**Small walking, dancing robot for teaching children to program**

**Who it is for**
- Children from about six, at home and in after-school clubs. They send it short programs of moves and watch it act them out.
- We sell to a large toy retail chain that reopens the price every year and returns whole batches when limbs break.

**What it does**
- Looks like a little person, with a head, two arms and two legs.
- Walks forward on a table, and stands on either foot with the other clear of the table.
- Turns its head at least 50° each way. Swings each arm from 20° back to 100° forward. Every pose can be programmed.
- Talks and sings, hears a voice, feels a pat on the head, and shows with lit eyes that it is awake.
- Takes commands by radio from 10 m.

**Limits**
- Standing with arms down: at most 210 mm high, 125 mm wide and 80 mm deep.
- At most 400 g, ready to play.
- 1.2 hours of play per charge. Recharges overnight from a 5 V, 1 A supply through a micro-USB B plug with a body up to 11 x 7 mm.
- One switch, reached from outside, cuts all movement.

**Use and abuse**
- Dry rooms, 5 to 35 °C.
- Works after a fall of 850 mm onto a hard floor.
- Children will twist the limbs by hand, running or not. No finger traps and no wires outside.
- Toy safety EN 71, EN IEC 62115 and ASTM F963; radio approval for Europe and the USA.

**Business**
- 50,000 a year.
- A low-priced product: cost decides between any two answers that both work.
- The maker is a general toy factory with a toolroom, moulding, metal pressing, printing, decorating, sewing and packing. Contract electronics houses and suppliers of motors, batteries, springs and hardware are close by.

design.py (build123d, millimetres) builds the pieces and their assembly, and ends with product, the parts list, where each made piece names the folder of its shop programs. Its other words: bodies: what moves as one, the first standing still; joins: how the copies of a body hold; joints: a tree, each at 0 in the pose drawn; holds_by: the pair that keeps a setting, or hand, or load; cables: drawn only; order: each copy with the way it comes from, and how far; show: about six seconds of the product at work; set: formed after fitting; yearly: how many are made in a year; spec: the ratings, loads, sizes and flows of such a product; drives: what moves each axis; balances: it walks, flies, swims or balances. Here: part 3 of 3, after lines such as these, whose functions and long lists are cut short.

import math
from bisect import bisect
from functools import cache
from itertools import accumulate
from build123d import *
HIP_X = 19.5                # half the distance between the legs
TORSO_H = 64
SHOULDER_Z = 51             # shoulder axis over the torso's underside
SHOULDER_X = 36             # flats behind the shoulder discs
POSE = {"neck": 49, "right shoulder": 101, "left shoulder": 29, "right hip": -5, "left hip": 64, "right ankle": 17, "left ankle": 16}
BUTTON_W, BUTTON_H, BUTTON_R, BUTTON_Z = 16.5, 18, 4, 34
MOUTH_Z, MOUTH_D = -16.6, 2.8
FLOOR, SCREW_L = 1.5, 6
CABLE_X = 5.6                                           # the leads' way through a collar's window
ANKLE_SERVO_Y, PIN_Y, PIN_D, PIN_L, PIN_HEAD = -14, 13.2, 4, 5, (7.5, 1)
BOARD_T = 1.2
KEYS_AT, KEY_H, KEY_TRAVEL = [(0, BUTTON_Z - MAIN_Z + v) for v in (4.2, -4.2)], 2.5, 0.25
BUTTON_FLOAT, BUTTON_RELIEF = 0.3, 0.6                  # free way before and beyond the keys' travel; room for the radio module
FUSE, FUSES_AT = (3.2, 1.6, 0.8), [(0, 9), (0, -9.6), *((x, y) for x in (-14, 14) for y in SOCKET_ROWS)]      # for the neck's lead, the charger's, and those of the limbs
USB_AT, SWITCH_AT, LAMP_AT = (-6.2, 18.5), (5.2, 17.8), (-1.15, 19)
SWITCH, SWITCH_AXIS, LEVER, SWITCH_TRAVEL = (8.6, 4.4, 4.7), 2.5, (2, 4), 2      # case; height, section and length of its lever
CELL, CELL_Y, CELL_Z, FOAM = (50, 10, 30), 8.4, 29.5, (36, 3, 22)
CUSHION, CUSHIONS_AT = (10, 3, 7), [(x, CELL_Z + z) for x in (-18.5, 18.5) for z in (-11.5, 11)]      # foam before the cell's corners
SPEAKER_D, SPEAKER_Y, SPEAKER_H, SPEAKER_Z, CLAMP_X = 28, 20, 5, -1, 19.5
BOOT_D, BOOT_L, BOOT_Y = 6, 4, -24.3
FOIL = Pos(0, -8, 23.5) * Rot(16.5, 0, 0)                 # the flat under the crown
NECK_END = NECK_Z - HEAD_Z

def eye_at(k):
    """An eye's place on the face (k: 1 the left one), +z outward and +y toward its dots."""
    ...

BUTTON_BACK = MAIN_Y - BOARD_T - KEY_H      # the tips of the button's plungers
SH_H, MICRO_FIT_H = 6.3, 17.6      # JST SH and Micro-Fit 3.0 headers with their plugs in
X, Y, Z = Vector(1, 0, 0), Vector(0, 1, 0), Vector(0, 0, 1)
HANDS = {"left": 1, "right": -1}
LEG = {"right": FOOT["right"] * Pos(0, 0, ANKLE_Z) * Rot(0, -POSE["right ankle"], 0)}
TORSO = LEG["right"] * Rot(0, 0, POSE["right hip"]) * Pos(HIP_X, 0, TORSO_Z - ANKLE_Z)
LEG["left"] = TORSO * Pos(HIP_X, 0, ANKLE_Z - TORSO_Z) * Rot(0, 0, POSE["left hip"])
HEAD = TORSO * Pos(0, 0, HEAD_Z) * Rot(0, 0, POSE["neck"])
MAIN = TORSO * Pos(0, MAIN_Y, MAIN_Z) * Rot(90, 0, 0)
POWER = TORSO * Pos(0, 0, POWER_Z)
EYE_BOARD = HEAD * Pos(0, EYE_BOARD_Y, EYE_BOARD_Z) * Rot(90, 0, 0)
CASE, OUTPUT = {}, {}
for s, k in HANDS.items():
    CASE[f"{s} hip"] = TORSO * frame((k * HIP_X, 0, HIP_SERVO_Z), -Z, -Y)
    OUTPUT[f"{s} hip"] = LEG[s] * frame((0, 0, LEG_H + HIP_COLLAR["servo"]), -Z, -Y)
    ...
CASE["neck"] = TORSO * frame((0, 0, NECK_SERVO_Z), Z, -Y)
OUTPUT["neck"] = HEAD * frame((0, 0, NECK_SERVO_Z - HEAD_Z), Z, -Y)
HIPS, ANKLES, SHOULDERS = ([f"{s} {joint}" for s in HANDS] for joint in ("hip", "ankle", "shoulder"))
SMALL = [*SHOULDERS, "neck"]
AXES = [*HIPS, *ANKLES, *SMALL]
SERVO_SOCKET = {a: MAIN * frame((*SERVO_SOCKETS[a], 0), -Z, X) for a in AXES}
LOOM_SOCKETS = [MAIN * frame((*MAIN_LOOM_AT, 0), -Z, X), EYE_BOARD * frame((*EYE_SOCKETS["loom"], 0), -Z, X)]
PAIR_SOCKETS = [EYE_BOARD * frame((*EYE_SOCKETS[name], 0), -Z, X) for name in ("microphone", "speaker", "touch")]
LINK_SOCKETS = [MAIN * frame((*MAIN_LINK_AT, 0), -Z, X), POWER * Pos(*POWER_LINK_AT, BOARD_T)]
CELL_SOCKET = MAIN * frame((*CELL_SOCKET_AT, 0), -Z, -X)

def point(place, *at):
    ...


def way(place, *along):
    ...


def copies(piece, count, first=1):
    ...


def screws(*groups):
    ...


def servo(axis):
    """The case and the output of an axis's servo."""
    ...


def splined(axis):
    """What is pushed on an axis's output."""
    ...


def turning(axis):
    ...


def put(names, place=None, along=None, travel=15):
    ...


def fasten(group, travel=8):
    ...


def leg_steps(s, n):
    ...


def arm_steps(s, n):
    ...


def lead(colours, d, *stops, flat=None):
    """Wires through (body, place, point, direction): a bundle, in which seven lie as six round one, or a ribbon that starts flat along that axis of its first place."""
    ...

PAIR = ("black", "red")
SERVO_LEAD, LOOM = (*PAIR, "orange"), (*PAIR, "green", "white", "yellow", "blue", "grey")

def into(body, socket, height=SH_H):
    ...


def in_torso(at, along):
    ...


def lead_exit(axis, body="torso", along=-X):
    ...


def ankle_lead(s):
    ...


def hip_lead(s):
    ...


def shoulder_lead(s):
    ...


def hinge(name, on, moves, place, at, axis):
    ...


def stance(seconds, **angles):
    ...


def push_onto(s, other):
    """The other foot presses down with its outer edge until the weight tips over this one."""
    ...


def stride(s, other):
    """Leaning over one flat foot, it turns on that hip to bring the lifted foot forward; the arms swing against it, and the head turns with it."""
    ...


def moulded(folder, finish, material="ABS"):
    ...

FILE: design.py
WHITE, GREY, BLACK, ACETAL = "#ecebe6 plastic", "#70757a plastic", "black plastic", "acetal (POM)"
SERVO_WORDS = "with potentiometer, 250:1 spur gears and overload clutch, 3.7 V"
LARGE_ONE, SMALL_ONE = (f"{size} {SERVO_WORDS}" for size in ("9 g micro servo 0.18 N m", "6 g sub-micro servo 0.1 N m"))
BODIES = {
    "torso": [],
    "switch lever": ["Switch lever-1"],
    "button": ["Chest button-1", *copies("Key stem", 2)],
    "head": ["Face shell-1", "Rear head shell-1", *copies("Eye ring", 2), *copies("Eye lens", 2), *copies("Ear", 2), "Light baffle-1", "Eye board-1", "Speaker-1", "Speaker pad-1", "Speaker clamp-1", "Microphone boot-1",
             "Microphone-1", "Touch foil-1", "Loom socket-2", *copies("Lead socket", 3), *turning("neck"), *screws("head", "eye board", "speaker")]}
for n, s in enumerate(HANDS, 1):
    BODIES[f"{s} arm"] = [*(f"{s.title()} {limb} {half}-1" for limb in ("arm", "hand") for half in ("front", "rear")), *copies("Hand screw", 3, 3 * n - 2), *turning(f"{s} shoulder"), *screws(f"{s} arm")]
    BODIES[f"{s} leg"] = [f"Leg front-{n}", f"Leg rear-{n}", f"Idler pin-{n}", servo(f"{s} ankle")[0], *turning(f"{s} hip"), *screws(f"{s} leg", f"{s} ankle servo")]
    BODIES[f"{s} foot"] = [*(f"{s.title()} {piece}-1" for piece in ("shoe", "yoke", "sole")), *turning(f"{s} ankle"), *screws(f"{s} sole")]
ON_MAIN = [*copies("Servo socket", 7), "Loom socket-1", "Link socket-1", "Supply socket-1", *copies("Lead fuse", len(FUSES_AT))]
ON_POWER = ["USB socket-1", "Power switch-1", "Link socket-2"]
ON_EYES = ["Loom socket-2", *copies("Lead socket", 3)]

product = {
    "name": "Programmable humanoid toy robot",
    "yearly": 50000,
    "pieces": {
        **{name: moulded(name.lower().replace(" ", "_"), WHITE) for name in (
            "Front torso shell", "Rear torso shell", "Face shell", "Rear head shell", "Leg front", "Leg rear",
            *(f"{s} {piece}" for s in ("Left", "Right") for piece in ("arm front", "arm rear", "shoe", "yoke")))},
        **{name: moulded(name.lower().replace(" ", "_"), GREY) for name in (
            "Chest button", "Pelvis plate", "Ear", *(f"{s} {piece}" for s in ("Left", "Right") for piece in ("hand front", "hand rear", "sole")))},
        **{name: moulded(name.lower().replace(" ", "_"), BLACK) for name in ("Hip frame", "Shoulder frame", "Light baffle", "Speaker clamp")},
        "Chest frame": {**moulded("chest_frame", GREY), "set": True},
        "Eye ring": moulded("eye_ring", "#3fd9c8 plastic", "PC"),
        "Eye lens": {**moulded("eye_lens", "#06141a plastic", "PC"), "set": True},
        "Hip collar": moulded("hip_collar", GREY, ACETAL),
        "Neck collar": moulded("neck_collar", WHITE, ACETAL),
        "Shoulder hub": moulded("shoulder_hub", GREY, ACETAL),
        "Servo horn": moulded("horn", WHITE, ACETAL),
        **{f"{name} board": {"folder": f"{name.lower()}_board", "material": "FR4", "finish": "green plastic"} for name in ("Main", "Power", "Eye")},
        **{piece: {"bought": name, "finish": finish, "material": material, "grams": grams}
           for kind, name, weight in (("Hip servo", LARGE_ONE, 8.7), ("Ankle servo", LARGE_ONE, 8.7), ("Small servo", SMALL_ONE, 5.7))
           for piece, finish, material, grams in ((kind, "#1d3f9a plastic", "PC", weight), (f"{kind} output", WHITE, ACETAL, 0.3))},
        "Cell": {"bought": "lithium polymer cell 103048, 5C, with 6 A protection board and thermistor cut-out, 50 x 30 x 10, 3.7 V 1.6 Ah", "finish": "aluminium", "grams": 30},
        "Foam pad": {"bought": "self-adhesive foam pad 36 x 22 x 3", "finish": "black rubber", "material": "foam", "grams": 0.3},
        "Foam cushion": {"bought": "self-adhesive foam pad 10 x 7 x 3", "finish": "black rubber", "material": "foam", "grams": 0.03},
        "Speaker": {"bought": "speaker 28 mm, 8 ohm 1 W", "finish": "zinc steel", "grams": 6},
        "Speaker pad": {"bought": "self-adhesive foam disc 12 x 1.5", "finish": "black rubber", "material": "foam", "grams": 0.05},
        "Microphone": {"bought": "electret microphone 4 mm", "finish": BLACK, "grams": 0.2},
        "Microphone boot": {"bought": "rubber boot for a 4 mm microphone", "finish": "black rubber", "material": "silicone", "grams": 0.1},
        "Touch foil": {"bought": "self-adhesive copper foil electrode 11 x 8", "finish": "copper", "material": "copper", "grams": 0.1},
        **{piece: {"bought": "tactile switch PTS810 SJG, 3.9 N", "finish": BLACK, "grams": 0.05} for piece in ("Key switch", "Key stem")},
        **{piece: {"bought": "right-angle slide switch OS102011MA1Q with detent, 12 V 0.1 A", "finish": BLACK, "grams": grams} for piece, grams in (("Power switch", 0.5), ("Switch lever", 0.1))},
        "USB socket": {"bought": "micro-USB B socket, 5 V 1 A", "finish": "stainless steel", "grams": 0.3},
        "Servo socket": {"bought": "JST SH 3-way header with plug, 1 A", "finish": WHITE, "grams": 0.15},
        "Loom socket": {"bought": "JST SH 7-way header with plug, 1 A", "finish": WHITE, "grams": 0.3},
        "Lead socket": {"bought": "JST SH 2-way header with plug, 1 A", "finish": WHITE, "grams": 0.1},
        "Link socket": {"bought": "JST SH 4-way header with plug, 1 A", "finish": WHITE, "grams": 0.2},
        "Supply socket": {"bought": "Micro-Fit 3.0 2-way header with plug, 7 A with 20 AWG wire", "finish": BLACK, "grams": 1.4},
        "Lead fuse": {"bought": "chip fuse 1206, 1 A fast", "finish": WHITE, "grams": 0.01},
        "Idler pin": {"bought": f"flat-head steel rivet DIN 7338 A {PIN_D} x {PIN_L}", "finish": "zinc steel", "material": "steel", "grams": 0.85},
        "Screw": {"bought": f"TAPPING 2x{SCREW_L}"},
        "Hand screw": {"bought": "TAPPING 1.4x5"},
    },
    "bodies": BODIES,
    "joins": [
        ["Chest frame-1", "Front torso shell-1", "stake"], ["Foam pad-1", "Cell-1", "glue"], ["Speaker pad-1", "Speaker-1", "glue"], ["Touch foil-1", "Face shell-1", "glue"],
        ["Microphone boot-1", "Face shell-1", "press"], ["Microphone-1", "Microphone boot-1", "press"],
        *([pad, "Cell-1", "glue"] for pad in copies("Foam cushion", len(CUSHIONS_AT))),
        *([splined(a), servo(a)[1], "press"] for a in AXES),
        *([f"Eye lens-{n}", f"Eye ring-{n}", "stake"] for n in (1, 2)), *([f"Idler pin-{n}", f"Leg rear-{n}", "press"] for n in (1, 2)),
        *([part, f"{board} board-1", "solder"] for board, parts in (("Main", ON_MAIN + copies("Key switch", 2)), ("Power", ON_POWER), ("Eye", ON_EYES)) for part in parts)],
    "joints": [
        hinge("neck", "torso", "head", TORSO, (0, 0, TORSO_H), Z),
        *(hinge(f"{s} shoulder", "torso", f"{s} arm", TORSO, (k * SHOULDER_X, 0, SHOULDER_Z), -X) for s, k in HANDS.items()),
        *(hinge(f"{s} hip", "torso", f"{s} leg", TORSO, (k * HIP_X, 0, -2), k * Z) for s, k in HANDS.items()),
        *(hinge(f"{s} ankle", f"{s} leg", f"{s} foot", LEG[s], (0, 0, 0), -k * Y) for s, k in HANDS.items()),
        {"name": "chest button", "type": "slide", "on": "torso", "moves": "button", "at": point(TORSO, 0, BUTTON_BACK, BUTTON_Z), "axis": way(TORSO, *Y), "range": [-BUTTON_FLOAT, KEY_TRAVEL], "holds_by": "hand"},
        {"name": "power switch", "type": "slide", "on": "torso", "moves": "switch lever", "at": point(POWER, *SWITCH_AT, BOARD_T + SWITCH_AXIS), "axis": way(TORSO, *X), "range": [0, SWITCH_TRAVEL],
         "holds_by": ["Switch lever-1", "Power switch-1"]}],
    "drives": [{"joint": a, "by": servo(a), "rated": 0.035 if a in SMALL else 0.07, "peak": 0.1 if a in SMALL else 0.18, "speed": 400} for a in AXES],
    "balances": True,
    # Rails. CELL, 3.7 V, 5.1 A at its peak (seven stalled servos 4.2, logic 0.6, amplifier 0.3): cell > 20 AWG pair > 7 A plug > 6 A resettable fuse > MOSFET > plane, all on the main board.
    #        LOGIC, 3.3 V 0.4 A: from the 7 A plug by its own fuse and MOSFET > linear regulator > boost converter, which holds it while the cell gives over 2.5 V; the cell sags to 2.9 V at its peak.
    #        The slide switch lies in both MOSFETs' gate line and cuts every drive. The chest button starts the robot; the controller then holds the MOSFETs on,
    #        and lets go when the cell rests under 3.4 V or after ten idle minutes.
    #        USB, 5 V: micro-USB socket > charger (0.3 A) > four-wire link > 1 A fuse on the main board > cell; the link's other two wires go to the slide switch.
    # Each servo has its own driver and potentiometer, and takes CELL, ground and a pulse from the controller by a three-wire lead (0.6 A at stall).
    # On the main board, a 1 A fuse of its own lies between CELL and each servo's socket.
    # The head loom carries LOGIC, ground, the eyes' switch line, microphone, touch and both speaker wires to the eye board,
    # where the leads of microphone, speaker and touch foil plug in. The two chest keys are on the main board. There are no brakes or fans.
    # The cell's thermistor works on the cell's own protection board, at the pouch's end, so its lead has two wires.
    # Ankle leads and head loom lie in a loop that feeds the turn.
    "cables": [wire for wires in (
        *(each(s) for each in (ankle_lead, hip_lead, shoulder_lead) for s in HANDS),
        lead(SERVO_LEAD, 0.6, lead_exit("neck"), in_torso((0, 6.8, 39.4), -Z), in_torso((0, 4, 36.8), -Y), into("torso", SERVO_SOCKET["neck"]), flat=Y),
        lead(LOOM, 0.5, ("torso", LOOM_SOCKETS[0], (0, 0, SH_H), Z), in_torso((-4.5, -6.4, 34), (-0.5, 0.2, 0.85)), in_torso((-7.3, -5.8, 46), Z), in_torso((-6, -4.4, 56), (0.35, 0.1, 1)),
             ("head", HEAD, (-CABLE_X, 0, NECK_END - 2.2), Z), ("head", HEAD, (-CABLE_X, 0, NECK_END + 4), Z), ("head", HEAD, (-5, 8, -15), (0, 0.5, 1)), ("head", HEAD, (-8, 6.5, -6.5), (-0.5, -0.7, 0.4)), into("head", LOOM_SOCKETS[1])),
        lead(PAIR, 1.7, in_torso((2 - CELL[0] / 2, CELL_Y + 0.2, CELL_Z - 0.5), (0.2, -1, 0)), in_torso((-16, 3, CELL_Z - 0.5), X), in_torso((-4, 4.4, 22), (0.7, 0, -0.7)), into("torso", CELL_SOCKET, MICRO_FIT_H), flat=Z),
        lead((*PAIR, "white", "blue"), 0.6, ("torso", LINK_SOCKETS[1], (0, 0, SH_H), Z), in_torso((-3.5, -5, 22.5), (0.5, -0.8, 0.3)), into("torso", LINK_SOCKETS[0]), flat=X),
        lead(PAIR, 0.6, ("head", HEAD, (0, BOOT_Y + 3.5, MOUTH_Z), Y), ("head", HEAD, (2, -6, -15), Y), ("head", HEAD, (5.5, -1.5, -10), (0.5, 0, 1)), into("head", PAIR_SOCKETS[0])),
        lead(PAIR, 0.6, ("head", HEAD, (9, SPEAKER_Y - 2.7, SPEAKER_Z - 7), -Y), into("head", PAIR_SOCKETS[1])),
        lead(["yellow"], 0.6, ("head", HEAD * FOIL, (3, 2, -0.16), -Z), ("head", HEAD, (7, -1.5, 13), -Z), into("head", PAIR_SOCKETS[2])),
    ) for wire in wires],
    # A tester holds each servo at the middle of its range while its spline goes in, and a nest holds the limb there; the nearest tooth is 9 degrees off at most.
    # The finished robot is laid in a jig, where the controller stores that offset for each axis; until then it keeps 12 degrees short of each end.
    "order": [
        # The legs come before the hip servos: each ankle plug goes up through its collar's window as the shin comes on, and then through the deck's notch.
        put("Pelvis plate-1"), put(copies("Hip collar", 2), TORSO, Z, 14),
        *leg_steps("left", 1), *leg_steps("right", 2),
        {"group": "hips", "steps": [put("Hip frame-1"), *(step for a in HIPS for step in (put(servo(a), TORSO, Z, 14), fasten(f"{a} servo")))]},
        put("@hips", TORSO, Z, 14), fasten("pelvis"),
        {"group": "supply", "steps": [put("Power board-1"), put([part for part in ON_POWER if "switch" not in part], POWER, Z, 5), put(["Power switch-1", "Switch lever-1"], POWER, Z, 5)]},
        put("@supply", TORSO, Z, 24), fasten("power board"),
        # The head loom's plug goes through the neck collar's window as this is pushed on.
        {"group": "shoulders", "steps": [
            put("Shoulder frame-1"), *(step for a in SMALL for step in (put(servo(a), CASE[a], Z, 16), fasten(f"{a} servo"))), *(put(splined(a), OUTPUT[a], Z, 8) for a in SMALL)]},
        {"group": "controller", "steps": [put("Main board-1"), put(ON_MAIN, MAIN, -Z, 5), *(put([f"Key switch-{n}", f"Key stem-{n}"], MAIN, Z, 5) for n in (1, 2))]},
        {"group": "chest", "steps": [
            put("Front torso shell-1"), put("Chest frame-1", TORSO, -Y, 12), put("Chest button-1", TORSO, Y, 40), put("@controller", TORSO, Y, 40), fasten("main board"),
            put("@shoulders", TORSO, Y, 32), fasten("shoulder frame")]},
        put("@chest", TORSO, -Y, 45),
        # All ten plugs now go in from behind, through the window. The cell's is the last, while the cell stands open like a door on its lead's end.
        {"group": "padded cell", "steps": [put("Cell-1"), put("Foam pad-1", TORSO, Y, 5), put(copies("Foam cushion", len(CUSHIONS_AT)), TORSO, -Y, 5)]},
        put("@padded cell", TORSO, Y, 20), put("Rear torso shell-1", TORSO, Y, 24), fasten("torso", 20),
        *arm_steps("left", 1), *arm_steps("right", 2),
        *({"group": f"eye {n}", "steps": [put(f"Eye ring-{n}"), put(f"Eye lens-{n}", HEAD * eye_at(k), Z, 5)]} for n, k in enumerate(HANDS.values(), 1)),
        {"group": "eye lights", "steps": [put("Eye board-1"), put(ON_EYES, EYE_BOARD, -Z, 5)]},
        {"group": "microphone", "steps": [put("Microphone boot-1"), put("Microphone-1", HEAD, Y, 5)]},
        {"group": "face", "steps": [
            put("Face shell-1"), put("@eye 1", HEAD, Y, 30), put("@eye 2", HEAD, Y, 30), put("@microphone", HEAD, Y, 28), put("Touch foil-1", HEAD, (0, 1, -0.5), 16),
            put("Light baffle-1", HEAD, Y, 28), put("@eye lights", HEAD, Y, 18), fasten("eye board"), put(copies("Ear", 2), HEAD, Y, 14)]},
        put("@face", HEAD, -Y, 24),
        {"group": "back of head", "steps": [put("Rear head shell-1"), put("Speaker-1", HEAD, -Y, 22), put("Speaker pad-1", HEAD, -Y, 18), put("Speaker clamp-1", HEAD, -Y, 18), fasten("speaker")]},
        put("@back of head", HEAD, Y, 16), fasten("head", 24),
    ],
    "show": [
        {"move": {"chest button": KEY_TRAVEL}, "seconds": 0.15},
        {"move": {"chest button": 0}, "light": True, "seconds": 0.15},
        stance(0.8, neck=0, left_hip=0, right_hip=0, left_ankle=0, right_ankle=0, left_shoulder=0, right_shoulder=0),
        *stride("left", "right"), stance(0.4, left_ankle=0, right_ankle=0),
        *stride("right", "left"), stance(0.8, left_ankle=0, right_ankle=0, left_shoulder=115, right_shoulder=115, neck=-50),
        push_onto("right", "left"), stance(1.2, **{name.replace(" ", "_"): angle for name, angle in POSE.items()}),
    ],
    "spec": {"grams": 330, "volts": 3.7, "watts": 3.5, "run_hours": 1.2, "drop_mm": 850},
}
